We sell teaching and research equipment from a catalogue to universities, technical schools and small labs. They ask for an indoor robot that drives to an object and picks it up: a wheeled base with a six-axis arm and a two-finger gripper.

1. Volume is 150 a year. Complete cost is to stay below 12,000 euros, and tooling must pay back within the first year.
2. With the arm folded: at most 850 mm long, 700 wide and 1,000 high. It turns on the spot in a 1 m corridor. Mass is at most 80 kg.
3. It drives at 2 m/s on dry indoor floors, climbs and parks on 1 in 12 ramps, and crosses 5 mm door sills.
4. The arm holds 1.5 kg at its tool flange, besides the gripper, at full stretch. Reach from shoulder to flange is at least 550 mm. The robot must not tip with the arm stretched to any side.
5. The gripper takes objects up to 60 mm wide and presses 40 N with each jaw. It picks from the floor beside the robot, and 150 mm in from the edge of a 750 mm table.
6. It carries our stock sensors: three depth cameras (90 x 25 x 25 mm, two M3 45 apart), one of them at least 600 mm up, and a spinning lidar (118 mm across and high, three M4 on a 56 circle) with at least 200° of free view.
7. It carries a 13.3 inch monitor (VESA 75). Staff will push the robot along by the monitor's support with 100 N.
8. There is an emergency stop on each side. From full speed it stops within 1.5 m, and the arm keeps its load.
9. It works at least two hours on a charge, at 24 V.
10. A user can change fuses without taking off the arm.

The designer's answer:

**What the numbers ask**

I plan for 72 kg, or 706 N. A 1 in 12 ramp (4.8°) pulls back with 706 × sin 4.8° = 59 N. Stopping from 2 m/s at 1.5 m/s² takes 1.3 m and 72 × 1.5 = 108 N, so a stop down the ramp asks 167 N of the tyres. At the arm, 1.5 kg at 625 mm makes 9.2 N m at the shoulder before the arm's own weight counts.

**Turning in a corridor, gripping on a ramp**

| Choice | Taken | Rejected |
|---|---|---|
| Drive | two driven wheels at mid-length, four casters: turning circle 813 mm | driven pair 240 mm behind the middle: 1.26 m |
| Wheel mounting | sprung swing arms | rigid: at the foot of the ramp the middle hangs 240 × tan 4.8° / 2 = 10 mm clear |
| Lidar | on the nose: 243° free | on top of the mast: all round, but it scans over a 750 mm table |
| Skin | cut and bent sheet | moulded: a 4,000 euro tool adds 27 euros a piece in the first year |

The wheels are bought 140 mm hub motors with encoder and parking brake. One unit replaces motor, gearbox, wheel and bearings, which serves the cost aim. Rated 8 N m gives 8 / 0.07 = 114 N a wheel.

Each swing arm is 15 mm steel, with the axle 114 mm and the spring 204 mm from the pivot. The spring is 1.4 N/mm and is pressed in by 65 mm. It gives 91 × 204 / 114 = 163 N at the tyre, and the wheel's weight makes that about 200 N. At a friction of 0.5 the pair holds 200 N at rest. Braking in forward travel takes 45 / 114 = 0.4 of its own force off the tyres' load, so 200 / (1 + 0.5 × 0.4) = 167 N remain: just enough for the stop down the ramp, with nothing to spare. The control board must therefore hold the base to 1 m/s and its braking to 0.7 m/s², limits that aren't in the model yet: a stop then takes 0.7 m and 1.4 s, and asks 72 × 0.7 + 59 = 109 N. Only in areas that the user has marked as level on the robot's map does it allow 2 m/s, and a stop from above 1 m/s is braked at 1.5 m/s². These areas end 2 m short of every ramp, as slowing to 1 m/s takes (2² - 1²) / (2 × 1.5) = 1 m. Without a map, or when the robot has lost its place on it, the base stays slow. The wheel drops 20 mm and rises 7 mm before a rubber buffer takes over.

The casters carry the other 306 N. With their trail turned inward they stand 146 mm off the centreline, so 306 × 0.146 = 45 N m goes by before one side lifts. The arm stretched sideways asks about 26.

**Deck, arm and mast**

Floor and top plate are 3 mm steel; 5 mm would add over 5 kg in the top plate alone. Two rails carry a deck floor, and above it a folded hood shelters the computer and carries the arm. The shoulder stands 383 mm up, between floor and table height.

The mast is a 30 x 15 aluminium profile, held at its foot and again at 242 mm. A push of 100 N at 789 mm makes 55 N m there, or 79 MPa in the slotted section.

**One drive family for seven joints**

All drives are 58 mm across, in two lengths; only the waist's bearing housing and its clamp ring are wider, at 72 mm. A planetary set of this size bears 6 N m on average, too little for shoulder and elbow, so J1 to J3 get a 100:1 strain wave gear. Each rating is the lower of motor × ratio × efficiency and what the gear bears.

| Joint | Asked, N m | Rated / peak, N m |
|---|---|---|
| J1 waist | 2.2 on the ramp, plus acceleration | 27 / 33.6 |
| J2 shoulder | 26.4 (estimate) | 27 / 33.6 |
| J3 elbow | 12.2 (estimate) | 27 / 33.6 |
| J4 roll | below 2.9 | 5.5 / 9.8 |
| J5 pitch | 2.9 (estimate) | 5.5 / 9.8 |
| J6 tool | 1.6 if 1.5 kg sits 109 mm off axis | 1.6 / 2.9 |

Three 4 mm dowels on a 22 mm circle pass the strain wave gear's torque: 33.6 / (3 × 0.011) = 1,020 N each, 81 MPa in shear. Crossed roller bearings carry the outputs. Shoulder and elbow also get a ball bearing in the far cheek of their fork. The waist bearing takes the whole arm's moment alone, so it is larger, and nine M2 screws clamp its inner ring with 9 kN.

The upper arm is two milled halves, hollow inside and 42 x 40 mm outside. Bending stress is about 6 MPa.

**Gripper**

A pinion of 7.2 mm pitch radius drives two racks. The current limit of 0.7 N m gives 0.7 / 0.0072 / 2 = 49 N a jaw, and about 41 after friction. Each finger rides on its own carriage of a bought linear guide, and the jaws open 70 mm.

**Stopping without dropping the load**

A stop button sits on each side of the base. Each has two contacts, in two separate channels. A stop brakes wheels and arm at once. The wheels' supply stays on for at least 1.5 s, longer than the 1.4 s of the longest braking, and then the spring brakes close. The arm's supply stays on while the arm reports that it stands still, so pose and grip remain.

**Cables through turning joints**

Power and bus run from drive to drive through hollow shafts. A guide grips the wires on the axis at each threaded joint, so the twist spreads over a loose length and never reaches a plug. At J4 the lead bends in an outside loop instead. The wrist camera's lead is tied along the arm, and the monitor's leads down the mast.

**How the pieces are made**

| Pieces | Material | Process, and what it asks |
|---|---|---|
| Floor, cross members, top plate, deck floor | S235 | laser; cross members and top plate also bent; holes for pressed-in nuts and studs |
| Hood, side panels | DC01 | laser; hood also bent |
| End covers | 5052 | laser, rolled corners |
| Rails, mast | 6063 | sawn profile; rails also drilled |
| Swing arms | S235 | laser from plate, reamed |
| Arm links, pivot blocks | 6061 | milled; corner radii for the cutter |
| Drive housings, clamp rings | 6061 | turned, drilled |
| Output flanges, elbow trunnion | 7075 | turned, drilled |
| Waist retainer | 42CrMo4 | turned, tapped |
| Pinion, racks | C45 | pinion hobbed, racks milled; both blackened |
| Caps, cowl, fingers, lead guides | PA12 | powder printed, no moulds |

Bought: hub motors, casters, battery, servo driver, computer, sensors, and the motors, gears and bearings of the joints.

**Order of assembly, and service**

The chassis is welded and coated. Suspension, battery and boards go in, then the skin and rails. The deck floor is fitted with its electronics, then mast and hood, and after these the two fixed cameras and the monitor. Each joint drive is built aside, and the arm is stacked from the pedestal outward. Gripper and wrist camera come last.

Fuses lie under a small cover in the deck floor, reached through the hood's open rear. The battery lies below the deck: eight screws, three plugs and two cable ties free the deck, with arm and mast on it. That is the price of a low, central battery.

**Check against the brief**

| Target | Verdict |
|---|---|
| 12,000 euros, tooling | not costed; hub motors, one drive family and mould-free parts serve it, but parts, labour and tools must be priced for 150 a year before release |
| 850 x 700 x 1,000 mm | met: 744 x 625 x 870, over camera, stop buttons and tilted monitor |
| 1 m corridor | met: 813 mm |
| 80 kg | met by estimate: 72 kg |
| 2 m/s | met on floors marked as level: 8 N m at 273 rpm is 229 W of a 400 W motor; missed on all others, at 1 m/s, unless stiffer springs give the tyres more grip or the buyer agrees |
| Ramp, parking | grip met: 59 N against about 130 N at the ramp's foot, where the wheels droop 10 mm; torque met: 59 × 0.07 / 2 = 2.1 N m a wheel, of 8 from its motor and 8 from its brake; the crest to be tested, as the wheels need 10 mm of rise there and have 7, so the base rocks over them. Bump posts about 6 mm shorter must cure that, and as the tyres then pass 1 mm under the top plate, more room has to be found there |
| 5 mm sill | wheel rise met, 7 mm; casters to be tested |
| 1.5 kg at the flange | missed until J2 has its brake: 26.4 of 27 N m without the brakes, whose weight will use up the 0.6 left, so that J2's brake has to hold the stretched arm |
| Reach 550 mm | met: 625 mm |
| No tipping | met by estimate: 26 against 45 N m |
| 60 mm, 40 N | opening met, 70 mm; force to be tested |
| Floor and table | met: with the gripper pointing down at a floor point 60 mm out from the side, J5 lies 389 mm from the shoulder, of 534 at full stretch; over the table the fingertips reach 235 mm past the robot's side |
| Sensors, 600 mm, 200° | met: 711 mm, 243° |
| Monitor, 100 N push | VESA 75 and mast met, 79 MPa where 6063-T6 yields at 170; the mast's one screw at 242 mm, about 1.5 kN, to be tested, as is pushing, which needs the parking brakes released under power, by a control that the model still lacks |
| Stop in 1.5 m, load kept | load missed: without supply the arm sinks and the gripper lets go, until they have brakes; stopping to be tested: 1.3 m on the level, and 0.7 m from 1 m/s down a ramp, with 109 N asked of 167 |
| Two hours, 24 V | to be tested: 720 Wh at about 220 W is three hours |
| Fuses | met: one screw; the board lies 68 mm down, so it takes a fuse puller |

Weak spots, and what they ask for:
- With 1.5 kg between the finger pads instead of at the flange, J2 needs about 28 N m and can hold it only briefly. The arm controller must hand the load to J2's brake, asked for below, before the motor runs hot.
- The arm has no brakes. Switched off, it sinks slowly on its shorted windings and the gripper lets go. J2 to J5 and the gripper must get spring-applied brakes on their motor shafts; these make the drives longer, heavier and dearer, so J2's 26.4 N m must be worked out again, along with each brake's size, its place on the shaft and its supply. As little as 32 g at each of the four beyond J2, which sit 1.9 m from the shoulder in all, adds 0.032 × 9.81 × 1.9 = 0.6 N m, so J2's brake must take over with 1.5 kg at the flange, too.
- Cargo rests on the casters and adds no grip, so a heavily loaded base stops slowly. The limit is therefore 10 kg, to be marked on the hood, which has no label in the model yet: a stop then asks 82 × 1.5 = 123 N on the level and 82 × 0.7 + 67 = 124 N down a ramp, of the 167 N that the tyres hold while braking. That it still stops within 1.5 m with this cargo must be confirmed by test.

To the buyer: the model below still has an arm without brakes. We can't release the robot until the brakes are in, and until they and the limits on speed and cargo are tested. Please tell us, too, whether 1 m/s is enough on floors that aren't marked as level.

design.py (build123d, millimetres) builds the pieces and their assembly, and ends with product, the parts list, where each made piece names the folder of its shop programs. Its other words: bodies: what moves as one, the first standing still; joins: how the copies of a body hold; joints: a tree, each at 0 in the pose drawn; stops: copies that meet at the end of a range; couples: gears, screws, belts and cables; rolls: how it runs on the floor; springs: their two ends; order: each copy with the way it comes from, and how far; show: about six seconds of the product at work; along: threaded on before the wire is fixed; yearly: how many are made in a year; spec: the ratings, loads, sizes and flows of such a product; drives: what moves each axis; tools: tool points with their payload; harnesses: wires and cables with their ends, holds and runs, cut to length. Part 1 of 4:

FILE: design.py
"""Indoor mobile manipulator: differential base, sensor deck and mast, six-axis arm with a parallel gripper."""
from collections import defaultdict, namedtuple
from math import acos, atan2, cos, degrees, hypot, pi, radians, sin, tan

from build123d import *


def polar(r, angle, about=(0, 0)):
    return about[0] + r * cos(radians(angle)), about[1] + r * sin(radians(angle))


def bolt_circle(d, count, start=0, about=(0, 0)):
    return [polar(d / 2, start + 360 * k / count, about) for k in range(count)]


def grid(us, vs):
    return [(u, v) for u in us for v in vs]


def both(half, middle=0):
    return middle - half, middle + half


# ---- Base: it drives toward -X
HALF_LENGTH, HALF_WIDTH = 351, 296
CORNER_X, CORNER_Y, CORNER_R = 284, 178, 30
PLATE, PANEL, HEAVY = 3, 2, 4  # sheet thicknesses
EDGE_BREAK = 0.3  # brushed onto the cut edges of pieces that are too large for the tumbler
CLEARANCE = 27
FLOOR_Z = CLEARANCE + PLATE
FRAME_Z = 151
TOP_Z = FRAME_Z + PLATE
CREASE_X, SLOPE = 279, 21
COVER_LOW, COVER_HIGH, COVER_END = 29, 150, 126
COVER_SCREWS = [(156, 82), (192, 140), (207, 51)]
LAMP_Z, LAMP_PITCH, LAMP_HALF, LAMP_SLOT = 77, 35, 65, 13
LAMP_SCREWS = grid(both(80), [66])
PANEL_Y = HALF_WIDTH - 2 * PANEL
STOP_AT, BEZEL_HALF, BEZEL_T, BEZEL_LEDGE = (122, 122), 17, 1.5, 5
SWITCH_AT, CHARGE_AT = (92, 122), (108, 80)  # on the right side
CROSS_X, WEB_Y = 140, 140
WINDOW_Y, WINDOW_Z = 172, 118  # cable windows
BRIDGE_X, BRIDGE_HALF = 319, 208
CASTER_X, CASTER_Y, CASTER_H, CASTER_D, TRAIL = 240, 170, 90, 65, 24
CASTER_BOLTS = grid(both(23), both(23))
BRIDGE_Z = CASTER_H + HEAVY
TRACK, WHEEL_D, WHEEL_W, HUB_D = 517, 140, 50, 112
AXLE_Z, AXLE_D, AXLE_FLATS, AXLE_OUT = WHEEL_D / 2, 16, 14, 52
SWING_Y, SWING_T, SWING_REACH, SWING_TAIL = 218.5, 15, 114, 204
PIVOT_Z = 45  # low, so that driving and braking change the tyre's load by only 0.4 of their force
DROOP, BUMP = 10, 3.5
AXLE_RISE, SWING_UNDER, SWING_OVER, SWING_CREST = AXLE_Z - PIVOT_Z, -10, 20, 28  # axle, faces of the bar and its crest over the droop stop, from the pivot
CLAMP_SCREWS, CLAMP_H, BRACKET_T = grid(both(17), [0]), 20, 6
PIVOT_SCREWS, BRACKET_SCREWS = grid(both(26), [0]), grid(both(9), [106])
PIVOT_D, BUSH_D, FORK_HALF, BLOCK_HALF, BLOCK_BACK, BLOCK_FOOT = 12, 16, 9.1, 18, SWING_REACH - CROSS_X, 10
SPRING_D, SPRING_WIRE, SPRING_COILS, SPRING_FITTED, SPRING_FREE = 32, 2.5, 11, 77, 142  # 1.4 N/mm: each tyre presses 200 N, and 110 N at full droop
SPRING_TOP = PIVOT_Z + SWING_OVER + SPRING_FITTED
SPRING_X = SWING_TAIL - SWING_REACH
BUFFER_D, BUFFER_TIP, BUFFER_H, BUMP_POST_H = 25, 22, 10, 55  # about 350 N/mm: three times the standing load at the tyre lifts it 0.7 more
DROOP_X, DROOP_STOP_H = -56, 10
BATTERY, PAD_FREE, PAD_T = (230, 170, 108), 5, 3.5  # the straps squeeze the foam by 30%
STRAP_STUD, CHOCK_STUD = (128, 65), (40, 98)
HATCH = (138, 94)  # half sizes
HATCH_SCREWS = grid(both(158), both(70))
BOARD_T, STANDOFF = 1.6, 12
BOARD_Z = CASTER_H + STANDOFF
POWER_AT, POWER_SIZE, POWER_HOLES = (241, 52), (130, 130), grid(both(60), both(60)) + [(3, -24), (-58, 16)]
FUSES = grid([-20], range(11, -22, -8))  # on the power board, under the fuse window
CONTROL_AT, CONTROL_SIZE, CONTROL_HOLES = (226, -78), (70, 56), grid(both(30), both(23))
POWER_SOCKETS = dict(J1=(-45, -12, 90), J2=(-55, 36, -90), J3=(41, 27, 0), J4=(23, -32, 90), J5=(23, 39, -90), J6=(11, -56, 0), J7=(-43, -56, 0), J8=(-43, 56, 0))  # x, y, turn
CONTROL_SOCKETS = dict(J1=(-8, 22, 0), J2=(-29, 8, 90), J3=(-29, -8, 90), J4=(-3, -22, 0), J5=(-18, -22, 0), J6=(29, -8, 90))
RADIO_AT, RADIO_SIZE, RADIO_HOLES = (210, -127), (36, 22, 14), grid(both(23), [0])
ANTENNA_AT, ANTENNA_H, ANTENNA_HOLE = (228, -50), 75, 22  # on the top plate, through the deck floor, inside the hood's open rear
SERVO_AT, SERVO_SIZE, SERVO_HOLES = (250, 0), (90, 140, 32), grid(both(36), both(76))
FEEDS = grid([228], both(85))  # grommets between base and deck
FUSE_WINDOW, FUSE_COVER_SCREW = (200, 238, 25, 68), (204, 77)  # through deck floor and top plate, reached from the hood's open rear
GROMMET_HOLE, WEB_HOLE = 22, (100, 100)

# ---- Rails, deck and mast
RAIL_HALF, RAIL_Y, RAIL_W, PROFILE_H, PROFILE_R = 266, 120, 40, 15, 2
RAIL_BOLTS, RAIL_SEAT = (-158, 0, 158), 4
GLUE_GAP = 0.2  # all round the pegs of the rails' caps
SLOT_W, SLOT_LIP, SLOT_ROOM, SLOT_DEEP = 6.2, 2, 11, 7  # slot 6, for M5 nuts
DECK_Z = TOP_Z + PROFILE_H
SHELF_Z = DECK_Z + PLATE
DECK_HALF, DECK_FRONT, DECK_TOP = 140, -194, 255
NOSE_X, NOSE_HALF, NOSE_ROOT = -334, 48, -236
TIE_W, FRONT_TIE_X, FRONT_TIE_Y, REAR_TIE_X, REAR_TIE_Y = 22, -172, 92, 255, 27
HOOD_SCREWS = grid([FRONT_TIE_X], both(FRONT_TIE_Y)) + grid([REAR_TIE_X], both(REAR_TIE_Y))
DECK_SCREWS = (-244, -134, 20, 190)
ARM_X, ARM_PLATE_T = -126, 5
ARM_Z = DECK_TOP + ARM_PLATE_T
ARM_PLATE_SCREWS = grid((-184, -54), (-113, 0, 113))
FOOT_SCREWS = grid(both(35), both(35))  # four M5 on a 70 square
STIFFENER_HALF = 25
LIDAR_X, LIDAR_PLATE_T = -279, 6
LIDAR_SCREWS = bolt_circle(56, 3)
LIDAR_PLATE_SCREWS = grid(both(18), both(46))
MAST_X, MAST_W, MAST_TOP = 226, 30, 813
MAST_FOOT_Z, MAST_FOOT_SCREWS, STAY_Z = (194, 214), grid([198], both(12)), 242
MAST_TIES = 618, 518, 391
CAMERA_LEAD, MONITOR_LEADS = (MAST_X + 2, MAST_W / 2 + 2.1, 2), (MAST_X + PROFILE_H + 4.2, -10, 4.1)  # x, y and radius in those ties
MAST_CAMERA, LOW_CAMERA = (173, 711), (-366, 159)  # x of the yoke's face, z
CAMERA, CAMERA_SPACER = (25, 90, 25), 4
CAMERA_SCREWS = grid(both(22.5), [0])  # two M3, 45 apart, screwed in 3 at most
YOKE_HALF, YOKE_SCREWS = 33, (12, 22)
FORK_SCREWS, FORK_SLOTS = both(10, 3), (29, 34.5)
NOSE_SCREWS = grid([-326], both(24))
HINGE, HINGE_SCREWS, CLEVIS_HALF = (261, 789), both(12), 15.3
WASHER_T, LUG_REACH, LUG_SCREWS = 1.6, 37, grid([0], both(8))
MONITOR_LEAN, MONITOR_TILT, MONITOR_HALF = 5, 14.5, 155
VESA = grid(both(37.5), both(37.5, 18))  # VESA 75
UNITS = {  # on the deck floor: middle, size, screws
    "Computer": ((-25, 40), (130, 116, 48), grid(both(70), both(52))),
    "Router": ((-50, -70), (80, 56, 26), grid(both(45), [0])),
    "Converter": ((158, -64), (60, 50, 22), grid([0], both(30))),
    "CAN adapter": ((160, 68), (50, 44, 22), grid([0], both(27))),
    "Inertial sensor": ((-127, 88), (24, 24, 12), grid(both(17), [0])),
}
TIE_MOUNTS = {
    "charge": (200, 165, BRIDGE_Z), "left stop": (158, -128, BRIDGE_Z), "right stop": (158, 128, BRIDGE_Z), "control": (172, -96, BRIDGE_Z), "servo": (-170, -96, BRIDGE_Z),
    "left motor": (-190, -152, BRIDGE_Z), "right motor": (-190, 152, BRIDGE_Z), "deck": (122, -8, SHELF_Z), "arm": (200, 104, SHELF_Z), "nose": (-196, -58, SHELF_Z),
}
HOOD_MOUNT = (142, 56)  # under the hood
BAY_MOUNTS = {"left": (CROSS_X - BRACKET_T, -SWING_Y, STOP_AT[1]), "right": (CROSS_X - BRACKET_T, SWING_Y, STOP_AT[1]), "charge": (CROSS_X, SWING_Y, 87)}  # in the wheel bays

# ---- Joint drives: z = 0 on the output face, +Z toward the board, leads leave toward +Y
Drive = namedtuple("Drive", "name gears stack")
LONG, SHORT = Drive("Long", 14, 15), Drive("Short", 12, 7)  # with a strain wave gear; with a planetary gear
DRIVE_D, DRIVE_PILOT, OUTPUT_PILOT = 58, 46, 39
Bearing = namedtuple("Bearing", "name bore d housing pcd")  # crossed rollers, the outside of their housing and its circle of screws
OUTPUT, WAIST = Bearing("Output", 35, 46, DRIVE_D, 52), Bearing("Waist", 50, 61, 72, 66)
RING_Z, BEARING_Z, BEARING_END, HOUSING_Z = 1.8, 5, 10, 6.2
NIP = 0.2  # left open beside each ring of an output bearing, so that the screws clamp the ring
GEAR_Z, GEAR_D = 10.5, 44
RETAINER_T, SPLINE_Z, SPLINE_END, SPLINE_PILOT, CUP_D = 1.5, 18, 23, 47, 43.4
CUP_HUB = BEARING_END + RETAINER_T, SPLINE_Z - 0.5
WAIST_LAND, WAIST_BOSS, FLANGE_SCREW_Z = 7.8, 34, 3.5  # the waist's retainer lies in a rebate of its flange, round the boss that carries the flexspline
RETAINER_SCREWS = bolt_circle(WAIST.bore - 5, 9, 10)  # M2 at 1 kN each: the flange stays seated up to 115 N m
SHAFT_D, SHAFT_BORE, ROTOR_SEAT, SUN_SEAT, TUBE_D, TUBE_Z = 12, 9, 13, 11, 8, 3
SLEEVE_PRESS, SLEEVE_BORE, TUBE_GROUND = 0.04, 8.05, 7.93  # pressed into the shaft, the sleeve closes to 8.00, and runs with 0.07 of play on the ground tube
ROTOR_BEARING_D, ROTOR_BEARING_W, DOG_W, SLEEVE_W = 18, 4, 4, 5
MAGNET_T, ROTOR_MAGNET_BORE, ROTOR_MAGNET_Z, OUTPUT_MAGNET_BORE, OUTPUT_MAGNET_Z = 1.5, 11, -0.5, 9.6, 1.5  # z from the drive's seat
TIE_PCD, OUTPUT_PCD, CARRIER_PCD = OUTPUT.pcd, 28, 22
TIE_SCREWS, SPLINE_SCREWS = bolt_circle(TIE_PCD, 4, 45), bolt_circle(TIE_PCD, 2)
SPLINE_PIN = polar(TIE_PCD / 2, 90)  # its pilot centres the circular spline, and one pin clocks it; the tie screws hold 43 N m by friction
RING_SCREWS = {OUTPUT: bolt_circle(TIE_PCD, 4, -18) + bolt_circle(TIE_PCD, 4, 18), WAIST: bolt_circle(WAIST.pcd, 12, 15)}
SPLINE_SCREW_Z = {OUTPUT: 8.4, WAIST: 14.2}
LOBES, LOBE_D = bolt_circle(37.8, 4), 8  # key the planetary ring gear to its housing
KEY_AT, KEY_D = polar(TIE_PCD / 2, 270), 3  # keys the housing to its link
STOP_PIN_Z, STOP_PIN_LENGTH, STOP_GROOVE_W, OVERRUN = -0.6, 12, 3.6, 3  # the pin meets its groove's end 3 degrees beyond the range
OUTPUT_SCREWS = bolt_circle(OUTPUT_PCD, 6)
CARRIER_SCREWS, CARRIER_PINS = bolt_circle(CARRIER_PCD, 3, 30), bolt_circle(CARRIER_PCD, 3, 90)
DOWEL_AT, DOWEL_D = CARRIER_PINS[1], 4
DRIVE_DOWEL_Z, DRIVE_DOWEL_LENGTH = 5.2, 12  # three take the flexspline's torque to the flange: 1020 N each at its peak, 81 MPa in shear
DRIVER_D, DRIVER_HOLE, POST_H, BOARD_ROOM = 44, 12, 3.5, 12
POSTS = [polar(19, a) for a in (45, 135, 270)]
PHASE_R, PHASE_ANGLE, PHASE_PITCH = 17.5, 233, 2.6
HEAT_LAND, GAP_PAD_FREE, GAP_PAD_T = (-2, 12, -16, -10), 0.5, 0.4  # under the driver's bridge, whose heat passes to the end shield and the link
NOZZLE_D, NOZZLE_BORE, NOZZLE_Z, LEAD_GUIDE_T = 5.6, 3, (1.5, 4.5), 2  # z from the drive's seat
LEAD_GUIDE_PEG, LEAD_GUIDE_PEG_D = polar(21, 255), 2
BUS, BUS_SOCKET_X = ["+24V"] * 3 + ["CANH", "CANL"] + ["GND"] * 3, 18.2  # pins of the joints' JST PH sockets
SLIP, TIGHT, EASY = 0.04, 0.02, 0.03  # taken off a pilot, put on a press fit, put on a dowel's sliding hole


def wall_z(drive):
    return GEAR_Z + drive.gears


def motor_z(drive):
    return wall_z(drive) + 5


def seat_z(drive):
    return motor_z(drive) + drive.stack + 5


# ---- Arm: each link has X along it, Y to its left and its own joint at the origin
SHOULDER_H, UPPER_ARM, FOREARM, FOREARM_RISE, WRIST, FINGERTIP = 123, 285, 251, 22, 91, 136
POSE = dict(j1=54, j2=68, j3=-57, j4=0, j5=63, j6=-5)  # from the folded rest position
RANGES = dict(j1=(-154, 154), j2=(0, 195), j3=(-175, 0), j4=(-100, 100), j5=(-75, 75), j6=(-100, 100))
STOP_GROOVES = dict(j1=180, j4=90, j5=270, j6=0)  # where each has its middle, round the output flange
REST_OPENING = 5  # between the folded links
PEDESTAL_R, PEDESTAL_H, PEDESTAL_BACK, FOOT_T, WAIST_Z, BAY_H = 38, 78, 50, 5, 80, 22
CONTROLLER_Z, CONTROLLER_HOLES = 4.4, [(-30, 0), (10, 28), (10, -28)]
INLET_PEG = (-2, -13)
ARM_SOCKET = (-8, 24)
FORK_IN, FORK_OUT, CHEEK_R, FORK_ROOM = 31.5, 42, 30, 34.5
DRUM_R, SHOULDER_DISC, SHOULDER_WAY = 32, 7, 8.6
SHROUD_SCREWS, SHROUD_SCREW_Y = both(30, 90), -24
BEAM_HALF_Y, BEAM_HALF_Z, BEAM_BEVEL = 21, 20, 4
FLARES = (48, 70, 210, 238)
ELBOW = polar(UPPER_ARM, -7)
ELBOW_LEAD, FOREARM_LEAD = 155, 25  # the ways that the leads take from the elbow's axis
BEAM_SCREWS, BEAM_DOWELS = grid((92, 140, 188), [0]), grid((116, 164), [0])
BEAM_INLAY, FOREARM_INLAY, INLAY_T = (84, 196, 7.5), (62, 124, 6), 1.2
CAP_R, CAP_H, CAP_TAIL, CAP_PCD = 28.5, 3, 46, 51
FOREARM_HALF, FOREARM_SIDE, FOREARM_FLARE, RING_END = 17, -25.5, (42, 66), 20
FOREARM_SCREWS, COVER_T = [(76, 24), (116, 24)], 1.5
COLLAR_X, ROLL_X = 140, 195.5
ROLL_DISC, ROLL_ROOT, ROLL_SEAT, ROLL_SIDE, PITCH_SIDE, PITCH_DISC_X = 8, 14, 19, 31, -28, 33
COWL_SCREW, COWL_PANEL, WRIST_CAP_SCREW = (-34.5, -11), (-46, -33, 8, 17), 26.5
LID_X, LID_SCREW_X, LID_WINDOW_X, LID_TOP = (35, 51), 39, 46, 31
TOOL_FACE, TOOL_SPIGOT, TOOL_SCREW_X, TOOL_SCREWS = 2, 7.8, 5, (30, 150, 270)  # a tool slips over the spigot, and three screws hold it from outside
TOOL_FLOOR, COLLAR_END = 3.5, 19
GRIP_X = COLLAR_END + seat_z(SHORT)
GUIDE_X, GUIDE_HALF, GUIDE_PINS = 69.5, 72.5, grid(both(68), [0])
GUIDE_PIN_FLOAT = 0.5  # each way along its slot
GUIDE_RAIL_HALF, GUIDE_RAIL_HOLES = 65, grid(range(-60, 61, 20), [0])  # MGN9 rail
GUIDE_SCREWS, GUIDE_RAIL_SCREWS = GUIDE_RAIL_HOLES[::6], GUIDE_RAIL_HOLES[2:5:2]
RACK_X, RACK_W, RACK_BACK, MODULE, TEETH = 64, 5, 16.5, 0.8, 18
PITCH_R, TOOTH_PITCH = MODULE * TEETH / 2, MODULE * pi
RACK_ENDS, RACK_SCREWS, RACK_SEAT = (-56.5, 0), grid((-10, -3), [13.5]), RACK_X + 20.5
CARRIAGE_X, CARRIAGE_SCREWS = GUIDE_X + PLATE + 10, grid(both(5), both(7.5))  # MGN9C: bears 7.3 N m, and 50 N at the fingertip make 3.4
JAW_SHUT, JAW_TRAVEL, CARTON = 15, 35, (125, 40, 50)
JAW_Y = JAW_SHUT + CARTON[1] / 2
FINGER_PAD, FINGER_BACK = 1.5, 9.5
FINGER_FACE = FINGER_PAD - JAW_SHUT
WRIST_CAMERA, SADDLE_SCREWS, SADDLE_X, SADDLE_T = (18, 66), both(22, 90), 7, 5


# ---- Sketches and features. A sketch lies across the axis named: (y, z) for "x", (x, z) for "y", (x, y) for "z".
X, Y, Z = Vector(1, 0, 0), Vector(0, 1, 0), Vector(0, 0, 1)
ACROSS = {"x": (Plane.YZ, X), "y": (Plane.XZ, Y), "z": (Plane.XY, Z)}


def outline(*corners):
    """A polygon of (u, v) or (u, v, corner radius)."""
    with BuildSketch(mode=Mode.PRIVATE) as s:
        Polygon(*[c[:2] for c in corners], align=None)
        for u, v, r in (c for c in corners if len(c) == 3):
            fillet(s.vertices().sort_by_distance((u, v, 0))[0], r)
    return s.sketch


def mirrored(*corners):
    """An outline that is the same on both sides of its first axis."""
    return outline(*corners, *[(c[0], -c[1], *c[2:]) for c in reversed(corners)])


def rect(u0, u1, v0, v1, r=0):
    return outline(*[(u, v, r) if r else (u, v) for u, v in ((u0, v0), (u1, v0), (u1, v1), (u0, v1))])


def circles(d, spots=((0, 0),), bore=0):
    with BuildSketch(mode=Mode.PRIVATE) as s:
        with Locations(*spots):
            Circle(d / 2)
            if bore:
                Circle(bore / 2, mode=Mode.SUBTRACT)
    return s.sketch


def hexagon(flats):
    return outline(*bolt_circle(flats / cos(pi / 6), 6))


def belt(*wheels):
    """The outline that runs anticlockwise round circles (u, v, r); a negative r is passed on its other side."""
    spans = []
    for (u, v, r), (u2, v2, r2) in zip(wheels, wheels[1:] + wheels[:1]):
        way = degrees(atan2(v2 - v, u2 - u) - acos((r - r2) / hypot(u2 - u, v2 - v)))
        spans.append((polar(r, way, (u, v)), polar(r2, way, (u2, v2)), polar(1, way + 90)))
    with BuildSketch(mode=Mode.PRIVATE) as s:
        with BuildLine():
            for (a, b, way), (c, _, _) in zip(spans, spans[1:] + spans[:1]):
                Line(a, b)
                TangentArc(b, c, tangent=way)
        make_face()
    return s.sketch


def slot(a, b, width):
    return belt((*a, width / 2), (*b, width / 2))


def fold(points, t, r):
    """The section of a bent sheet: t thick to the left of the points, with inside radius r."""
    points = [Vector(*p) for p in points]
    normals = [Z.cross((b - a).normalized()) for a, b in zip(points, points[1:])]
    face, back = [], []
    for p, n, m in zip(points, normals[:1] + normals, normals + normals[-1:]):
        q, turn = p + (n + m) * (t / (1 + n.dot(m))), n.cross(m).Z
        radii = [(), ()] if abs(turn) < 1e-6 else [(r + t,), (r,)] if turn > 0 else [(r,), (r + t,)]
        face.append((p.X, p.Y, *radii[0]))
        back.append((q.X, q.Y, *radii[1]))
    return outline(*face, *reversed(back))


def boss(sketch, start, end, axis="z", at=Location(), mode=Mode.ADD):
    plane, way = ACROSS[axis]
    extrude(sketch.moved(at * Pos(way * min(start, end)) * plane.location), abs(end - start), dir=heading(at, way), mode=mode)


def cut(sketch, start, end, axis="z", at=Location()):
    boss(sketch, start, end, axis, at, Mode.SUBTRACT)


def trim(sketch, start, end, axis="z"):
    boss(sketch, start, end, axis, mode=Mode.INTERSECT)


def turned(*profile, at=Location(), mode=Mode.ADD):
    """A profile of (diameter, z) or (diameter, z, corner radius), revolved about Z."""
    half = outline(*[(p[0] / 2, *p[1:]) for p in profile]).moved(at * Plane.XZ.location)
    revolve(half.faces(), Axis.Z.located(at), mode=mode)


THREAD_PITCH = {2: 0.4, 2.5: 0.45, 3: 0.5, 4: 0.7, 5: 0.8, 6: 1}


def blind_thread(d, spots, start, end, axis="z", at=Location()):
    """A thread from start to end, with its tap drill three pitches deeper."""
    pitch = THREAD_PITCH[d]
    cut(circles(d, spots), start, end, axis, at)
    cut(circles(d - pitch, spots), start, end + (3 if end > start else -3) * pitch, axis, at)


def blind_ream(d, spots, start, end, axis="z", at=Location()):
    """A dowel's hole from start to end, with its drill 1.5 deeper."""
    cut(circles(d, spots), start, end, axis, at)
    cut(circles(round(d) - 0.2, spots), start, end + (1.5 if end > start else -1.5), axis, at)


def heading(frame, way):
    return (frame * Pos(way)).position - frame.position


def facing(origin, z_way, y_way=None):
    """A frame at origin with its Z, and its Y if given, along these ways."""
    return Plane(origin, x_dir=None if y_way is None else y_way.cross(z_way), z_dir=z_way).location


def toward(angle):
    """The way at this angle in a link's own plane."""
    return X * cos(radians(angle)) + Z * sin(radians(angle))


def bevel(stations, y_side, z_side):
    """Chamfers a link's long edge through stations (x, y, z, size)."""
    sections = []
    for x, y, z, size in stations:
        corners = [(y + y_side * a, z + z_side * b) for a, b in ((-size - 1, 1), (20 - size, -20), (20 - size, 1))]
        sections.append(outline(*corners).moved(Pos(x, 0, 0) * Plane.YZ.location).face())
    loft(sections, ruled=True, mode=Mode.SUBTRACT)


def deburred(sheet, t):
    """Breaks the edges of a sheet's outline and windows on both faces. Screw holes stay square, as clinch nuts need them."""
    with BuildPart() as p:
        add(sheet)
        normals = defaultdict(list)
        for face in p.faces():
            for edge in face.edges():
                screw_hole = edge.is_closed and edge.length < 10 * pi
                if not screw_hole and abs(edge.length - t) > 0.01:
                    normals[edge].append(face.normal_at(edge @ 0.5))
        chamfer([edge for edge, (a, b) in normals.items() if a.dot(b) < 0.5], EDGE_BREAK)
    return p.part


# ---- Base
CLINCH = {4: (5.4, 7.9, 2), 5: (6.4, 8.7, 2), 6: (8.7, 11, 4)}  # hole, body, height
STRAP_STUDS, CHOCK_STUDS = (grid(both(x), both(y)) for x, y in (STRAP_STUD, CHOCK_STUD))
CASTERS = grid(both(CASTER_X), both(CASTER_Y))
SIDE_SCREWS = [(s * x, z) for s in (-1, 1) for x, z in COVER_SCREWS]


def shifted(spots, by):
    return [(u + by[0], v + by[1]) for u, v in spots]


PIVOT_NUTS = [nut for y in both(SWING_Y) for nut in shifted(PIVOT_SCREWS, (y, PIVOT_Z))]


def floor_sheet():
    end, side, bay = HALF_LENGTH - 5, PANEL_Y - 0.5, TRACK / 2 - WHEEL_W / 2 - 5
    half = [(end, CORNER_Y - 2, 25), (CORNER_X - 3, side, 25), (CROSS_X - 6, side, 3), (CROSS_X - 6, bay, 6)]
    with BuildPart() as p:
        boss(mirrored(*half, *[(-x, y, r) for x, y, r in reversed(half)]), CLEARANCE, FLOOR_Z)
        cut(circles(128, CASTERS), CLEARANCE, FLOOR_Z)
        for s in (-1, 1):  # the swing arms drop through
            cut(rect(DROOP_X + 22, SPRING_X + 26, s * (SWING_Y - SPRING_D / 2 - 3), s * side, 6), CLEARANCE, FLOOR_Z)
        cut(circles(5, STRAP_STUDS + CHOCK_STUDS), CLEARANCE, FLOOR_Z)
    return p.part


def make_floor():
    return deburred(floor_sheet(), PLATE)


def make_cross_member():
    web = CROSS_X, CROSS_X + PLATE
    with BuildPart() as p:
        boss(fold([(216, PANEL_Y), (CROSS_X, PANEL_Y), (CROSS_X, -PANEL_Y), (216, -PANEL_Y)], PLATE, PLATE), FLOOR_Z, FRAME_Z - 4)
        cut(rect(-274, 274, FRAME_Z - 9, FRAME_Z + 9, 1.5), *web, "x")  # bend reliefs
        boss(fold([(172, FRAME_Z), (CROSS_X, FRAME_Z), (CROSS_X, FRAME_Z - 12)], PLATE, PLATE), -270, 270, "y")
        for y, half in ((-WINDOW_Y, 26), (0, 112), (WINDOW_Y, 26)):
            cut(rect(*both(half, y), *both(15, WINDOW_Z), 10), *web, "x")
        for s in (-1, 1):  # clear of the side panel's notch
            cut(outline((130, 20), (177, 20), (177, 31), (157, 52), (130, 52)), s * 278, s * HALF_WIDTH, "y")
        cut(circles(CLINCH[4][0], COVER_SCREWS), -HALF_WIDTH, HALF_WIDTH, "y")
        cut(circles(CLINCH[5][0], grid(RAIL_BOLTS[2:], both(RAIL_Y))), FRAME_Z - PLATE, FRAME_Z)
        cut(circles(CLINCH[4][0], HATCH_SCREWS[2:]), FRAME_Z - PLATE, FRAME_Z)
        cut(circles(CLINCH[6][0], PIVOT_NUTS), *web, "x")
        for y in both(SWING_Y):
            cut(circles(5.5, shifted(BRACKET_SCREWS, (y, 0))), *web, "x")
    return p.part


def make_web():
    with BuildPart() as p:
        boss(fold([(WEB_Y + PLATE, FLOOR_Z), (WEB_Y + PLATE, FRAME_Z), (109, FRAME_Z)], PLATE, PLATE), -CROSS_X, CROSS_X, "x")
        cut(circles(CLINCH[5][0], [(0, RAIL_Y)]), FRAME_Z - PLATE, FRAME_Z)
        cut(circles(GROMMET_HOLE, [WEB_HOLE]), WEB_Y, WEB_Y + PLATE, "y")
        for x, z in grid((-70, 0, 70), both(7, WINDOW_Z)):  # bridges for cable ties
            cut(slot((x - 3, z), (x + 3, z), 4), WEB_Y, WEB_Y + PLATE, "y")
    return p.part


def caster_bridge(tapped, standoffs=()):
    with BuildPart() as p:
        boss(fold([(BRIDGE_X, FLOOR_Z), (BRIDGE_X, BRIDGE_Z), (CROSS_X + PLATE, BRIDGE_Z)], HEAVY, HEAVY), *both(BRIDGE_HALF), "y")
        for caster in CASTERS[2:]:
            cut(circles(CLINCH[6][0], shifted(CASTER_BOLTS, caster)), CASTER_H, BRIDGE_Z)
        cut(circles(4, LAMP_SCREWS), BRIDGE_X - HEAVY, BRIDGE_X, "x")
        cut(circles(4, tapped), CASTER_H, BRIDGE_Z)
        if standoffs:
            cut(circles(4.2, standoffs), CASTER_H, BRIDGE_Z)
    return p.part


BOARD_POSTS = shifted(POWER_HOLES, POWER_AT) + shifted(CONTROL_HOLES, CONTROL_AT)


def make_front_bridge():
    return caster_bridge(shifted(SERVO_HOLES, SERVO_AT))


def make_rear_bridge():
    return caster_bridge(shifted(RADIO_HOLES, RADIO_AT), BOARD_POSTS)


def side_panel(holes):
    half = [(52, FLOOR_Z, 4), (70, 50, 4), (156, 50, 4), (175, FLOOR_Z, 4), (220, FLOOR_Z, 3), (220, FRAME_Z, 3)]
    with BuildPart() as p:
        boss(outline(*half, *[(-x, z, r) for x, z, r in reversed(half)]), *both(PANEL / 2), "y")
        cut(circles(4.5, SIDE_SCREWS), *both(PANEL), "y")
        cut(circles(16.2, holes), *both(PANEL), "y")  # 16 mm panel holes
    return p.part


LEFT_HOLES, RIGHT_HOLES = [STOP_AT], [STOP_AT, SWITCH_AT, CHARGE_AT]


def make_left_panel():
    return deburred(side_panel(LEFT_HOLES), PANEL)


def make_right_panel():
    return deburred(side_panel(RIGHT_HOLES), PANEL)


def make_stop_bezel():
    with BuildPart() as p:
        boss(rect(*both(BEZEL_HALF), *both(BEZEL_HALF), 1), 0, BEZEL_T)
        boss(rect(*both(BEZEL_HALF), BEZEL_HALF - 2.5, BEZEL_HALF, 1), 0, BEZEL_LEDGE)
        cut(circles(16.3), 0, BEZEL_T)
    return p.part


def end_cover_sheet():
    plan = [(130, -HALF_WIDTH), (CORNER_X, -HALF_WIDTH), (HALF_LENGTH, -CORNER_Y)]
    run, rise = HALF_LENGTH - CORNER_X, HALF_WIDTH - CORNER_Y
    angle, facet = atan2(rise, run), hypot(run, rise)
    start, end = CORNER_R * tan(angle / 2), facet - CORNER_R * tan(pi / 4 - angle / 2)
    with BuildPart() as p:
        boss(fold(plan + [(HALF_LENGTH, 0)], PANEL, CORNER_R - PANEL), COVER_LOW, COVER_HIGH)
        along_facet = Pos(*plan[1]) * Rot(0, 0, degrees(angle))
        slope = [(start, COVER_HIGH), (start + 1, COVER_HIGH, 5), (end - 1, COVER_END, 5), (400, COVER_END)]
        cut(outline(*slope, (400, 160), (start, 160)), -10, 200, "y", along_facet)
        trim(outline((135, 75, 5), (178, 75, 4), (208, COVER_LOW, 5), (400, COVER_LOW), (400, COVER_HIGH), (155, COVER_HIGH, 4)), -400, 0, "y")
        cut(outline((159, 102, 4), (190, 102, 4), (196, 124, 4), (165, 124, 4)), -400, 0, "y")
        cut(circles(4.5, COVER_SCREWS), -400, 0, "y")
        mirror(p.part, Plane.XZ)
        for z in both(LAMP_PITCH / 2, LAMP_Z):
            cut(rect(*both(LAMP_HALF), *both(LAMP_SLOT / 2, z), 4), HALF_LENGTH - PANEL, HALF_LENGTH, "x")
    return p.part


def make_end_cover():
    return deburred(end_cover_sheet(), PANEL)


def top_plate_sheet():
    side, neck = HALF_WIDTH - PANEL - 0.5, HALF_WIDTH - 7
    bend = Pos(CREASE_X, 0, FRAME_Z - PLATE)
    reach = (HALF_LENGTH - PANEL - 0.6 - CREASE_X - 2 * PLATE * sin(radians(SLOPE))) / cos(radians(SLOPE))
    with BuildPart() as p:
        boss(mirrored((0, side), (CREASE_X - 13, side), (CREASE_X - 2, neck), (CREASE_X, neck)), FRAME_Z, TOP_Z)
        edge = rect(-neck, neck, PLATE, 2 * PLATE).moved(bend * Plane.YZ.location)
        revolve(edge.faces(), Axis.Y.located(bend), SLOPE)
        boss(mirrored((0, neck), (3.5, neck, 5), (reach, CORNER_Y - 2, 27)), PLATE, 2 * PLATE, at=bend * Rot(0, SLOPE, 0))
        mirror(p.part, Plane.YZ)
        cut(rect(*both(HATCH[0]), *both(HATCH[1]), 8), FRAME_Z, TOP_Z)
        cut(circles(5.5, grid(RAIL_BOLTS, both(RAIL_Y))), FRAME_Z, TOP_Z)
        cut(circles(4.5, HATCH_SCREWS), FRAME_Z, TOP_Z)
        cut(circles(GROMMET_HOLE, FEEDS), FRAME_Z, TOP_Z)
        cut(circles(12.4, [ANTENNA_AT]), FRAME_Z, TOP_Z)
        cut(rect(*FUSE_WINDOW, 4), FRAME_Z, TOP_Z)
    return p.part


def make_top_plate():
    return deburred(top_plate_sheet(), PLATE)


def make_hatch():
    with BuildPart() as p:
        boss(rect(-170, 170, -98, 98, 6), 0, PANEL)
        cut(circles(4.5, HATCH_SCREWS), 0, PANEL)
    return p.part


def make_spring_bracket():
    top = SPRING_TOP + BRACKET_T
    with BuildPart() as p:
        boss(fold([(CROSS_X, top - 50), (CROSS_X, top), (SPRING_X - 18, top)], BRACKET_T, BRACKET_T), -18, 18, "y")
        cut(circles(5, BRACKET_SCREWS), CROSS_X - BRACKET_T, CROSS_X, "x")
        cut(circles(4.5, [(SPRING_X, 0)]), SPRING_TOP, top)
        turned((0, 0), (9, 0), (0, 4.5), at=facing((SPRING_X, 0, top), -Z), mode=Mode.SUBTRACT)
    return p.part


def bump_post_blank():
    with BuildPart() as p:
        turned((0, 0), (BUFFER_D - 1, 0), (BUFFER_D, 0.5), (BUFFER_D, 14), (BUFFER_TIP, 18), (BUFFER_TIP, BUMP_POST_H - 1), (BUFFER_TIP - 2, BUMP_POST_H), (0, BUMP_POST_H))
    return p.part


def make_bump_post():  # hangs from the spring bracket: it centres the spring, and meets the swing arm's buffer
    with BuildPart() as p:
        add(bump_post_blank())
        blind_thread(4, [(0, 0)], 0, 9)
    return p.part


def make_pivot_block():
    foot = BLOCK_BACK + BLOCK_FOOT
    with BuildPart() as p:
        boss(rect(-35, 35, -14, 14, 3), BLOCK_BACK, foot, "x")
        for s in (-1, 1):
            boss(rect(s * FORK_HALF, s * BLOCK_HALF, -14, 14, 1), foot, 13, "x")
        cut(circles(PIVOT_D), *both(BLOCK_HALF), "y")
        cut(circles(6.6, PIVOT_SCREWS), BLOCK_BACK, foot, "x")
    return p.part


def make_swing_arm():
    tail = SWING_TAIL + SPRING_D / 2 + 2
    land = lambda x: x * tan(radians(DROOP)) - (PIVOT_Z - FLOOR_Z - DROOP_STOP_H) / cos(radians(DROOP))  # comes down flat on the droop stop
    under = [(-14, -14, 13), (8, -14, 13), (26, land(26), 20), (75, land(75), 15), (96, SWING_UNDER, 10), (130, SWING_UNDER, 40), (tail, SWING_OVER - 13, 3)]
    over = [(tail, SWING_OVER, 2), (87, SWING_OVER, 5), (77, SWING_CREST, 15), (24, SWING_OVER, 40), (-14, 12, 13)]
    with BuildPart() as p:
        boss(outline(*under, *over), *both(SWING_T / 2), "y")
        cut(circles(BUSH_D), *both(SWING_T), "y")
        cut(circles(6, [(SWING_TAIL, 0)]), SWING_UNDER, SWING_OVER)
        blind_thread(6, shifted(CLAMP_SCREWS, (SWING_REACH, 0)), SWING_OVER, SWING_OVER - 12)
        cut(rect(*both(6.4, SWING_REACH), AXLE_RISE - AXLE_FLATS / 2, AXLE_RISE, 1.5), *both(SWING_T), "y")  # seat of the axle's flat
    return p.part


def make_axle_clamp():
    under = SWING_OVER - AXLE_RISE + 0.5
    with BuildPart() as p:
        boss(rect(-25, 25, *both(SWING_T / 2), 3), under, CLAMP_H)
        cut(rect(*both(AXLE_D / 2 + 0.1), -10, 10), under, AXLE_FLATS / 2)
        cut(circles(6.6, CLAMP_SCREWS), under, CLAMP_H)
    return p.part


def make_pivot_pin():
    d, grip = PIVOT_D - 0.1, 2 * BLOCK_HALF + 0.2  # the bushes close by 0.05 as they are pressed in
    with BuildPart() as p:
        turned((0, -3), (15, -3), (16, -2.5), (16, 0), (d, 0), (d, grip), (9, grip), (9, grip + 1.3), (d, grip + 1.3), (d, grip + 3.3), (d - 1.4, grip + 4), (0, grip + 4))
    return p.part


def make_pivot_bush():
    d = BUSH_D + 3 * TIGHT
    with BuildPart() as p:
        turned((PIVOT_D + 0.8, -1.5), (21, -1.5), (21, 0), (d, 0), (d, 6.5), (d - 1, 7), (PIVOT_D, 7), (PIVOT_D, -1.1))
    return p.part


def make_spring():
    return ring(SPRING_D, SPRING_D - 2 * SPRING_WIRE, 0, SPRING_FITTED)


def make_battery_pad():
    with BuildPart() as p:
        boss(rect(*both(BATTERY[0] / 2), *both(BATTERY[1] / 2 - 2), 8), 0, PAD_FREE)
    return p.part


def make_battery_strap():
    end, top, stud = BATTERY[0] / 2 + 0.5, BATTERY[2] + PAD_T, STRAP_STUD[0]
    half = [(-stud - 8, 0), (-end, 0), (-end, top)]
    with BuildPart() as p:
        boss(fold(half + [(-x, z) for x, z in reversed(half)], PANEL, PANEL), -12, 12, "y")
        cut(circles(6, grid(both(stud), [0])), 0, PANEL)
    return p.part


def make_battery_chock():
    side, (x, y) = BATTERY[1] / 2 + 0.5, CHOCK_STUD
    with BuildPart() as p:
        boss(fold([(side, 30), (side, 0), (y + 8, 0)], PANEL, PANEL), *both(x + 12), "x")
        cut(circles(6, grid(both(x), [y])), 0, PANEL)
    return p.part


def bare_board(shape, holes, d):
    with BuildPart() as p:
        boss(shape, 0, BOARD_T)
        cut(circles(d, holes), 0, BOARD_T)
    return p.part


def make_power_board():
    return bare_board(rect(*both(POWER_SIZE[0] / 2), *both(POWER_SIZE[1] / 2), 3), POWER_HOLES, 3.2)


def make_control_board():
    return bare_board(rect(*both(CONTROL_SIZE[0] / 2), *both(CONTROL_SIZE[1] / 2), 3), CONTROL_HOLES, 3.2)


def make_arm_controller():
    return bare_board(circles(67) - circles(3, [INLET_PEG]), CONTROLLER_HOLES, 2.7)


def make_driver_board():
    notch = slot(LEAD_GUIDE_PEG, (LEAD_GUIDE_PEG[0], -DRIVER_D), LEAD_GUIDE_PEG_D + 0.1)
    return bare_board(circles(DRIVER_D, bore=DRIVER_HOLE) - notch, POSTS, 2.2)


# ---- Rails, deck and mast
def voids(width):
    return [(s * (SLOT_ROOM / 2 + 2), s * (width / 2 - 2), 2, PROFILE_H - 2, 1) for s in (-1, 1)]


def slotted_profile(width, length):
    """Along X from 0, with the slot upward."""
    with BuildPart() as p:
        boss(rect(*both(width / 2), 0, PROFILE_H, PROFILE_R), 0, length, "x")
        cut(rect(*both(SLOT_ROOM / 2), PROFILE_H - SLOT_DEEP, PROFILE_H - SLOT_LIP, 0.5), 0, length, "x")
        cut(rect(*both(SLOT_W / 2), PROFILE_H - SLOT_LIP, PROFILE_H), 0, length, "x")
        fillet(p.edges().filter_by(Axis.X).group_by(Axis.Z)[-1].filter_by_position(Axis.Y, *both(SLOT_W)), 0.5)  # the slot's lips
        for void in voids(width):
            cut(rect(*void), 0, length, "x")
    return p.part


def make_rail():
    bolts = [(RAIL_HALF + x, 0) for x in RAIL_BOLTS]
    with BuildPart() as p:
        add(slotted_profile(RAIL_W, 2 * RAIL_HALF))
        cut(circles(5.5, bolts), 0, PROFILE_H)
        cut(circles(9.5, bolts), RAIL_SEAT, PROFILE_H)
    return p.part


def mast_bar():
    return slotted_profile(MAST_W, MAST_TOP - SHELF_Z)


def make_mast():
    with BuildPart() as p:
        add(mast_bar())
        chamfer(p.edges().group_by(Axis.X)[-1], EDGE_BREAK)
    return p.part


def make_rail_cap():
    with BuildPart() as p:
        boss(outline((0, 0), (13, 0), (13, 2), (4, PROFILE_H, 2), (0, PROFILE_H)), *both(RAIL_W / 2), "y")
        for y0, y1, z0, z1, r in voids(RAIL_W):
            boss(rect(min(y0, y1) + GLUE_GAP, max(y0, y1) - GLUE_GAP, z0 + GLUE_GAP, z1 - GLUE_GAP, 2 * r), -8, 0, "x")
        chamfer(p.edges().group_by(Axis.X)[0], 0.8)
    return p.part


DECK_NUTS = [FUSE_COVER_SCREW] + shifted(LIDAR_PLATE_SCREWS, (LIDAR_X, 0)) + [spot for at, _, screws in UNITS.values() for spot in shifted(screws, at)]


def deck_floor_sheet():
    sheet = DECK_Z, SHELF_Z
    with BuildPart() as p:
        boss(mirrored((RAIL_HALF, DECK_HALF, 2), (NOSE_ROOT, DECK_HALF, 10), (NOSE_X, NOSE_HALF, 10)), *sheet)
        cut(circles(5.5, grid(DECK_SCREWS, both(RAIL_Y))), *sheet)
        cut(circles(CLINCH[5][0], HOOD_SCREWS + MAST_FOOT_SCREWS), *sheet)
        cut(circles(4.5, shifted(LIDAR_SCREWS, (LIDAR_X, 0))), *sheet)
        cut(circles(CLINCH[4][0], DECK_NUTS + NOSE_SCREWS), *sheet)
        cut(circles(GROMMET_HOLE, FEEDS), *sheet)
        cut(circles(ANTENNA_HOLE, [ANTENNA_AT]), *sheet)
        cut(rect(*FUSE_WINDOW, 4), *sheet)
        for y in both(RAIL_Y):
            cut(rect(-124, -51, *both(8, y), 3), *sheet)
    return p.part


def make_deck_floor():
    return deburred(deck_floor_sheet(), PLATE)


def make_fuse_cover():  # its skirt reaches into the top plate
    (x0, x1, y0, y1), (x, y) = FUSE_WINDOW, FUSE_COVER_SCREW
    plan = lambda grow: rect(x0 - grow, x1 + grow, y0 - grow, y1 + grow, 4 + grow)
    with BuildPart() as p:
        boss(plan(-0.8), FRAME_Z + 1, SHELF_Z)
        chamfer(p.faces().sort_by(Axis.Z)[0].edges(), 0.6)
        cut(plan(-2.6), FRAME_Z, SHELF_Z)
        boss(plan(2.5), SHELF_Z, SHELF_Z + PLATE)
        boss(slot((x, y1 - 6), (x, y), 11), SHELF_Z, SHELF_Z + PLATE)
        boss(rect(x1 - 5, x1 - 2, y0 + 12, y1 - 12, 1), SHELF_Z, SHELF_Z + 11)  # grip
        cut(circles(4.5, [FUSE_COVER_SCREW]), SHELF_Z, SHELF_Z + PLATE)
    return p.part


ARM_SCREWS = shifted(FOOT_SCREWS, (ARM_X, 0))


def hood_sheet():
    top = DECK_TOP - PANEL, DECK_TOP
    with BuildPart() as p:
        boss(fold([(DECK_HALF, SHELF_Z), (DECK_HALF, DECK_TOP), (-DECK_HALF, DECK_TOP), (-DECK_HALF, SHELF_Z)], PANEL, PANEL), DECK_FRONT, RAIL_HALF, "x")
        cut(rect(-146, 203, 140, 223, 14), *both(DECK_HALF), "y")  # side windows
        cut(rect(34, 184, -42, 42, 8), *top)  # cable opening
        cut(rect(203, 218, -30, 30, 5), *top)  # the mast's leads
        cut(rect(MAST_X - 0.5, 250, *both(MAST_W / 2 + 0.5), 2), *top)
        cut(mirrored((240, 38, 5), (RAIL_HALF, 38, 8), (RAIL_HALF, 50), (280, 50)), *top)
        cut(circles(CLINCH[5][0], ARM_SCREWS + ARM_PLATE_SCREWS), *top)
        cut(circles(9.5, HOOD_SCREWS[:2]), *top)  # driver access under the arm plate
    return p.part


def make_hood():
    return deburred(hood_sheet(), PANEL)


def make_hood_tie():
    with BuildPart() as p:
        boss(rect(*both(TIE_W / 2), *both(DECK_HALF - PANEL)), 0, PLATE)
        cut(circles(5.5, grid([0], both(FRONT_TIE_Y) + both(REAR_TIE_Y))), 0, PLATE)
    return p.part


def make_stiffener():
    half = STIFFENER_HALF
    with BuildPart() as p:
        boss(fold([(half, -22), (half, 0), (-half, 0), (-half, -22)], PANEL, PANEL), *both(DECK_HALF - 5), "y")
    return p.part


def make_arm_plate():
    with BuildPart() as p:
        boss(rect(-193, -43, -125, 125, 8), 0, ARM_PLATE_T)
        cut(circles(5.5, ARM_SCREWS + ARM_PLATE_SCREWS), 0, ARM_PLATE_T)
    return p.part


def make_lidar_plate():
    with BuildPart() as p:
        boss(mirrored((38, 30, 6), (25, 53, 6), (-25, 53, 6), (-38, 30, 6)), 0, LIDAR_PLATE_T)
        cut(circles(4.5, LIDAR_SCREWS + LIDAR_PLATE_SCREWS), 0, LIDAR_PLATE_T)
    return p.part

def make_mast_foot():
    with BuildPart() as p:
        boss(fold([(MAST_X - 37, SHELF_Z), (MAST_X, SHELF_Z), (MAST_X, MAST_FOOT_Z[1] + 10)], HEAVY, HEAVY), -21, 21, "y")
        cut(circles(5.5, MAST_FOOT_SCREWS), SHELF_Z, SHELF_Z + HEAVY)
        cut(circles(5.5, grid([0], MAST_FOOT_Z)), MAST_X - HEAVY, MAST_X, "x")
    return p.part


def make_mast_stay():  # holds the mast at a second height
    with BuildPart() as p:
        boss(rect(*both(DECK_HALF - 5), STAY_Z - 11, DECK_TOP - PANEL), MAST_X - BRACKET_T, MAST_X, "x")
        cut(circles(6, [(0, STAY_Z)]), MAST_X - BRACKET_T, MAST_X, "x")
    return p.part


def make_camera_yoke():
    """The camera's back lies on x = 0, and it looks toward -X."""
    with BuildPart() as p:
        boss(fold([(29, YOKE_HALF), (0, YOKE_HALF), (0, -YOKE_HALF), (29, -YOKE_HALF)], PLATE, PLATE), -9, 9)
        trim(mirrored((-1, 9), (29, 9, 6)), -40, 40, "y")
        cut(circles(3.4, CAMERA_SCREWS), 0, PLATE, "x")
        cut(circles(3, grid(YOKE_SCREWS, [0])), -40, 40, "y")
    return p.part


def make_mast_fork():
    """In its camera's frame."""
    web, half = MAST_X - MAST_CAMERA[0], YOKE_HALF + PANEL
    with BuildPart() as p:
        boss(fold([(5, -half), (web, -half), (web, half), (5, half)], PANEL, PANEL), -17, 23)
        trim(outline((5, -8, 4), (26, -17, 20), (60, -17), (60, 23), (26, 23, 20), (5, 12, 4)), -40, 40, "y")
        cut(circles(5.5, grid([0], FORK_SCREWS)), web - PANEL, web, "x")
        cut(circles(3.4, grid(YOKE_SCREWS, [0])), -40, 40, "y")
        for x in FORK_SLOTS:
            cut(slot((x, -10), (x, -7.5), 2.5), -40, 40, "y")
    return p.part


def make_nose_fork():
    """In its camera's frame."""
    top, nose, half = DECK_Z - LOW_CAMERA[1], NOSE_X - LOW_CAMERA[0], YOKE_HALF + PANEL
    with BuildPart() as p:
        boss(fold([(half, -26), (half, top), (-half, top), (-half, -26)], PANEL, PANEL), 4, nose + 18, "x")
        trim(outline((4, -26, 5), (nose + 18, -15, 3), (nose + 18, 12), (nose, 12), (nose, 5.5), (4, 5.5, 4)), -40, 40, "y")
        cut(circles(4.5, shifted(NOSE_SCREWS, (-LOW_CAMERA[0], 0))), top - PANEL, top)
        cut(circles(3.4, grid(YOKE_SCREWS, [0])), -40, 40, "y")
    return p.part


def make_monitor_clevis():
    """About the hinge."""
    web, half = MAST_X - HINGE[0], CLEVIS_HALF
    with BuildPart() as p:
        boss(fold([(17, -half), (web, -half), (web, half), (17, half)], PANEL, PANEL), -24, 24)
        trim(mirrored((-50, 24), (17, 24, 15)), -20, 20, "y")
        cut(circles(5.5, grid([0], HINGE_SCREWS)), web - PANEL, web, "x")
        cut(circles(6.2), -20, 20, "y")
    return p.part


def make_monitor_lug():
    with BuildPart() as p:
        boss(mirrored((-17, 15, 1), (LUG_REACH, 15)), *both(CLEVIS_HALF - WASHER_T), "y")  # its heel stops on the mast
        cut(circles(6.2), -20, 20, "y")
        blind_thread(4, LUG_SCREWS, LUG_REACH, LUG_REACH - 10, "x")
    return p.part


def make_monitor_plate():
    with BuildPart() as p:
        boss(rect(-45, 45, -26, 62, 6), 0, HEAVY, "x")
        cut(circles(4.5, VESA + LUG_SCREWS), 0, HEAVY, "x")
        for y, z in LUG_SCREWS:
            turned((0, 0), (9, 0), (0, 4.5), at=facing((HEAVY, y, z), -X), mode=Mode.SUBTRACT)
    return p.part


# ---- Joint drives
def ring(d, bore, start, end, axis="z"):
    with BuildPart() as p:
        boss(circles(d, bore=bore), start, end, axis)
    return p.part


def bearing_seat(bearing):
    """The part of a housing's profile from the seat's shoulder out to the rim."""
    return [(bearing.d, BEARING_END), (bearing.d, HOUSING_Z + 0.3), (bearing.d + 0.6, HOUSING_Z), (bearing.housing - 0.6, HOUSING_Z), (bearing.housing, HOUSING_Z + 0.3)]


def stop_pin_at(bearing):
    return 0, bearing.pcd / 2


def stop_pin_hole(bearing):
    blind_ream(KEY_D - TIGHT, [stop_pin_at(bearing)], HOUSING_Z, STOP_PIN_Z + STOP_PIN_LENGTH)


def housing_blank(drive):
    wall, motor, end = wall_z(drive), motor_z(drive), seat_z(drive) - 1.5
    mouth = {LONG: [(SPLINE_PILOT, wall), (SPLINE_PILOT, SPLINE_END + 0.3), (SPLINE_PILOT + 0.6, SPLINE_END), (DRIVE_D - 0.6, SPLINE_END), (DRIVE_D, SPLINE_END + 0.3)],
             SHORT: [(GEAR_D, wall), (GEAR_D, BEARING_END), *bearing_seat(OUTPUT)]}
    with BuildPart() as p:
        turned((DRIVE_D, end - 0.3), (DRIVE_D - 0.6, end), (DRIVE_PILOT + 0.6, end), (DRIVE_PILOT, end - 0.3), (DRIVE_PILOT, motor),
               (ROTOR_BEARING_D + 0.6, motor), (ROTOR_BEARING_D, motor - 0.3), (ROTOR_BEARING_D, wall + 1), (16.5, wall + 1), (16.5, wall), *mouth[drive])
    return p.part


def housing(drive):
    with BuildPart() as p:
        add(housing_blank(drive))
        cut(circles(43, bore=22), wall_z(drive) + 2, motor_z(drive))  # room for the winding heads
        cut(circles(3.4, TIE_SCREWS), 0, seat_z(drive))
        blind_ream(KEY_D - TIGHT, [KEY_AT], seat_z(drive), seat_z(drive) - 5.5)
    return p.part


def make_long_housing():
    with BuildPart() as p:
        add(housing(LONG))
        blind_thread(2, SPLINE_SCREWS, SPLINE_END, SPLINE_END + 8)
        blind_ream(KEY_D - TIGHT, [SPLINE_PIN], SPLINE_END, SPLINE_END + 5.5)
    return p.part


def make_short_housing():
    with BuildPart() as p:
        add(housing(SHORT))
        cut(circles(LOBE_D, LOBES), HOUSING_Z, wall_z(SHORT))
        blind_thread(2, RING_SCREWS[OUTPUT], HOUSING_Z, HOUSING_Z + 6.5)
        stop_pin_hole(OUTPUT)
    return p.part


def gear_housing_blank(bearing):
    lip, room, step = bearing.d - 3, CUP_D + 1.6, BEARING_END + RETAINER_T + (0.5 if bearing is WAIST else -0.3)
    with BuildPart() as p:
        turned(*bearing_seat(bearing), (bearing.housing, SPLINE_Z - 0.3), (bearing.housing - 0.6, SPLINE_Z), (SPLINE_PILOT + 0.6, SPLINE_Z), (SPLINE_PILOT, SPLINE_Z - 0.3),
               (SPLINE_PILOT, SPLINE_Z - 1.5), (room, SPLINE_Z - 1.5), (room, step), (lip, step), (lip, BEARING_END))
    return p.part


def gear_housing(bearing):
    """Carries the output bearing in front of a strain wave gear."""
    with BuildPart() as p:
        add(gear_housing_blank(bearing))
        blind_thread(2, RING_SCREWS[bearing], HOUSING_Z, HOUSING_Z + 6.5)
        cut(circles(2.2, SPLINE_SCREWS), 0, SPLINE_Z)
        cut(circles(4.1, SPLINE_SCREWS), 0, SPLINE_SCREW_Z[bearing])
    return p.part


def make_output_housing():
    with BuildPart() as p:
        add(gear_housing(OUTPUT))
        cut(circles(3.4, TIE_SCREWS), 0, SPLINE_Z)
    return p.part


def make_waist_housing():
    with BuildPart() as p:
        add(gear_housing(WAIST))
        cut(circles(3, TIE_SCREWS), 0, SPLINE_Z)  # tied down from the controller's bay
        stop_pin_hole(WAIST)
    return p.part


def shield_blank():
    pilot, shoulder = DRIVE_PILOT - SLIP, -0.8  # leaves the rotor 0.2 of end float
    with BuildPart() as p:
        turned((22, -5), (22, -2.5), (pilot - 0.6, -2.5), (pilot, -2.2), (pilot, -1.5), (DRIVE_D, -1.5), (DRIVE_D, 0), (pilot, 0), (pilot, 0.7), (pilot - 0.6, 1),
               (DRIVER_D, 1), (DRIVER_D, POST_H), (16.5, POST_H), (16.5, shoulder), (ROTOR_BEARING_D, shoulder), (ROTOR_BEARING_D, -4.7), (ROTOR_BEARING_D + 0.6, -5))
    return p.part


def make_end_shield():
    """z = 0 on the face that seats on the link."""
    with BuildPart() as p:
        add(shield_blank())
        cut(circles(DRIVE_D), 1, POST_H)
        boss(rect(*HEAT_LAND, 1), 1, POST_H - GAP_PAD_T)
        boss(rect(*both(2), POSTS[2][1], HEAT_LAND[2] + 1), 1, POST_H - GAP_PAD_T)
        boss(circles(4.6, POSTS), 1, POST_H)
        cut(circles(2, POSTS), -5, POST_H)
        cut(circles(3.4, TIE_SCREWS), -5, 0)
        cut(circles(KEY_D + EASY, [KEY_AT]), -5, 0)
        cut(slot((PHASE_R, -PHASE_PITCH), (PHASE_R, PHASE_PITCH), 4), -5, 1, at=Rot(0, 0, PHASE_ANGLE))
    return p.part


def make_gap_pad():
    with BuildPart() as p:
        boss(rect(*HEAT_LAND, 1), 0, GAP_PAD_FREE)
    return p.part


def clamp_ring_blank(bearing):
    bore, pilot, rim, back = bearing.d - 4, bearing.d + SLIP, bearing.housing, HOUSING_Z - NIP
    with BuildPart() as p:
        turned((bore, RING_Z), (rim - 0.6, RING_Z), (rim, RING_Z + 0.3), (rim, back), (pilot + 0.6, back), (pilot, back - 0.3), (pilot, BEARING_Z), (bore, BEARING_Z))
    return p.part


def clamp_ring(bearing):
    with BuildPart() as p:
        add(clamp_ring_blank(bearing))
        cut(circles(2.2, RING_SCREWS[bearing]), RING_Z, HOUSING_Z)
        cut(circles(4.1, RING_SCREWS[bearing]), RING_Z, RING_Z + 2.1)
        cut(circles(KEY_D + 0.1, [stop_pin_at(bearing)]), RING_Z, HOUSING_Z)
    return p.part


def make_clamp_ring():
    with BuildPart() as p:
        add(clamp_ring(OUTPUT))
        for spot, outside in zip(TIE_SCREWS, bolt_circle(70, 4, 45)):
            cut(slot(spot, outside, 6.2), RING_Z, HOUSING_Z)
    return p.part


def make_waist_ring():
    return clamp_ring(WAIST)
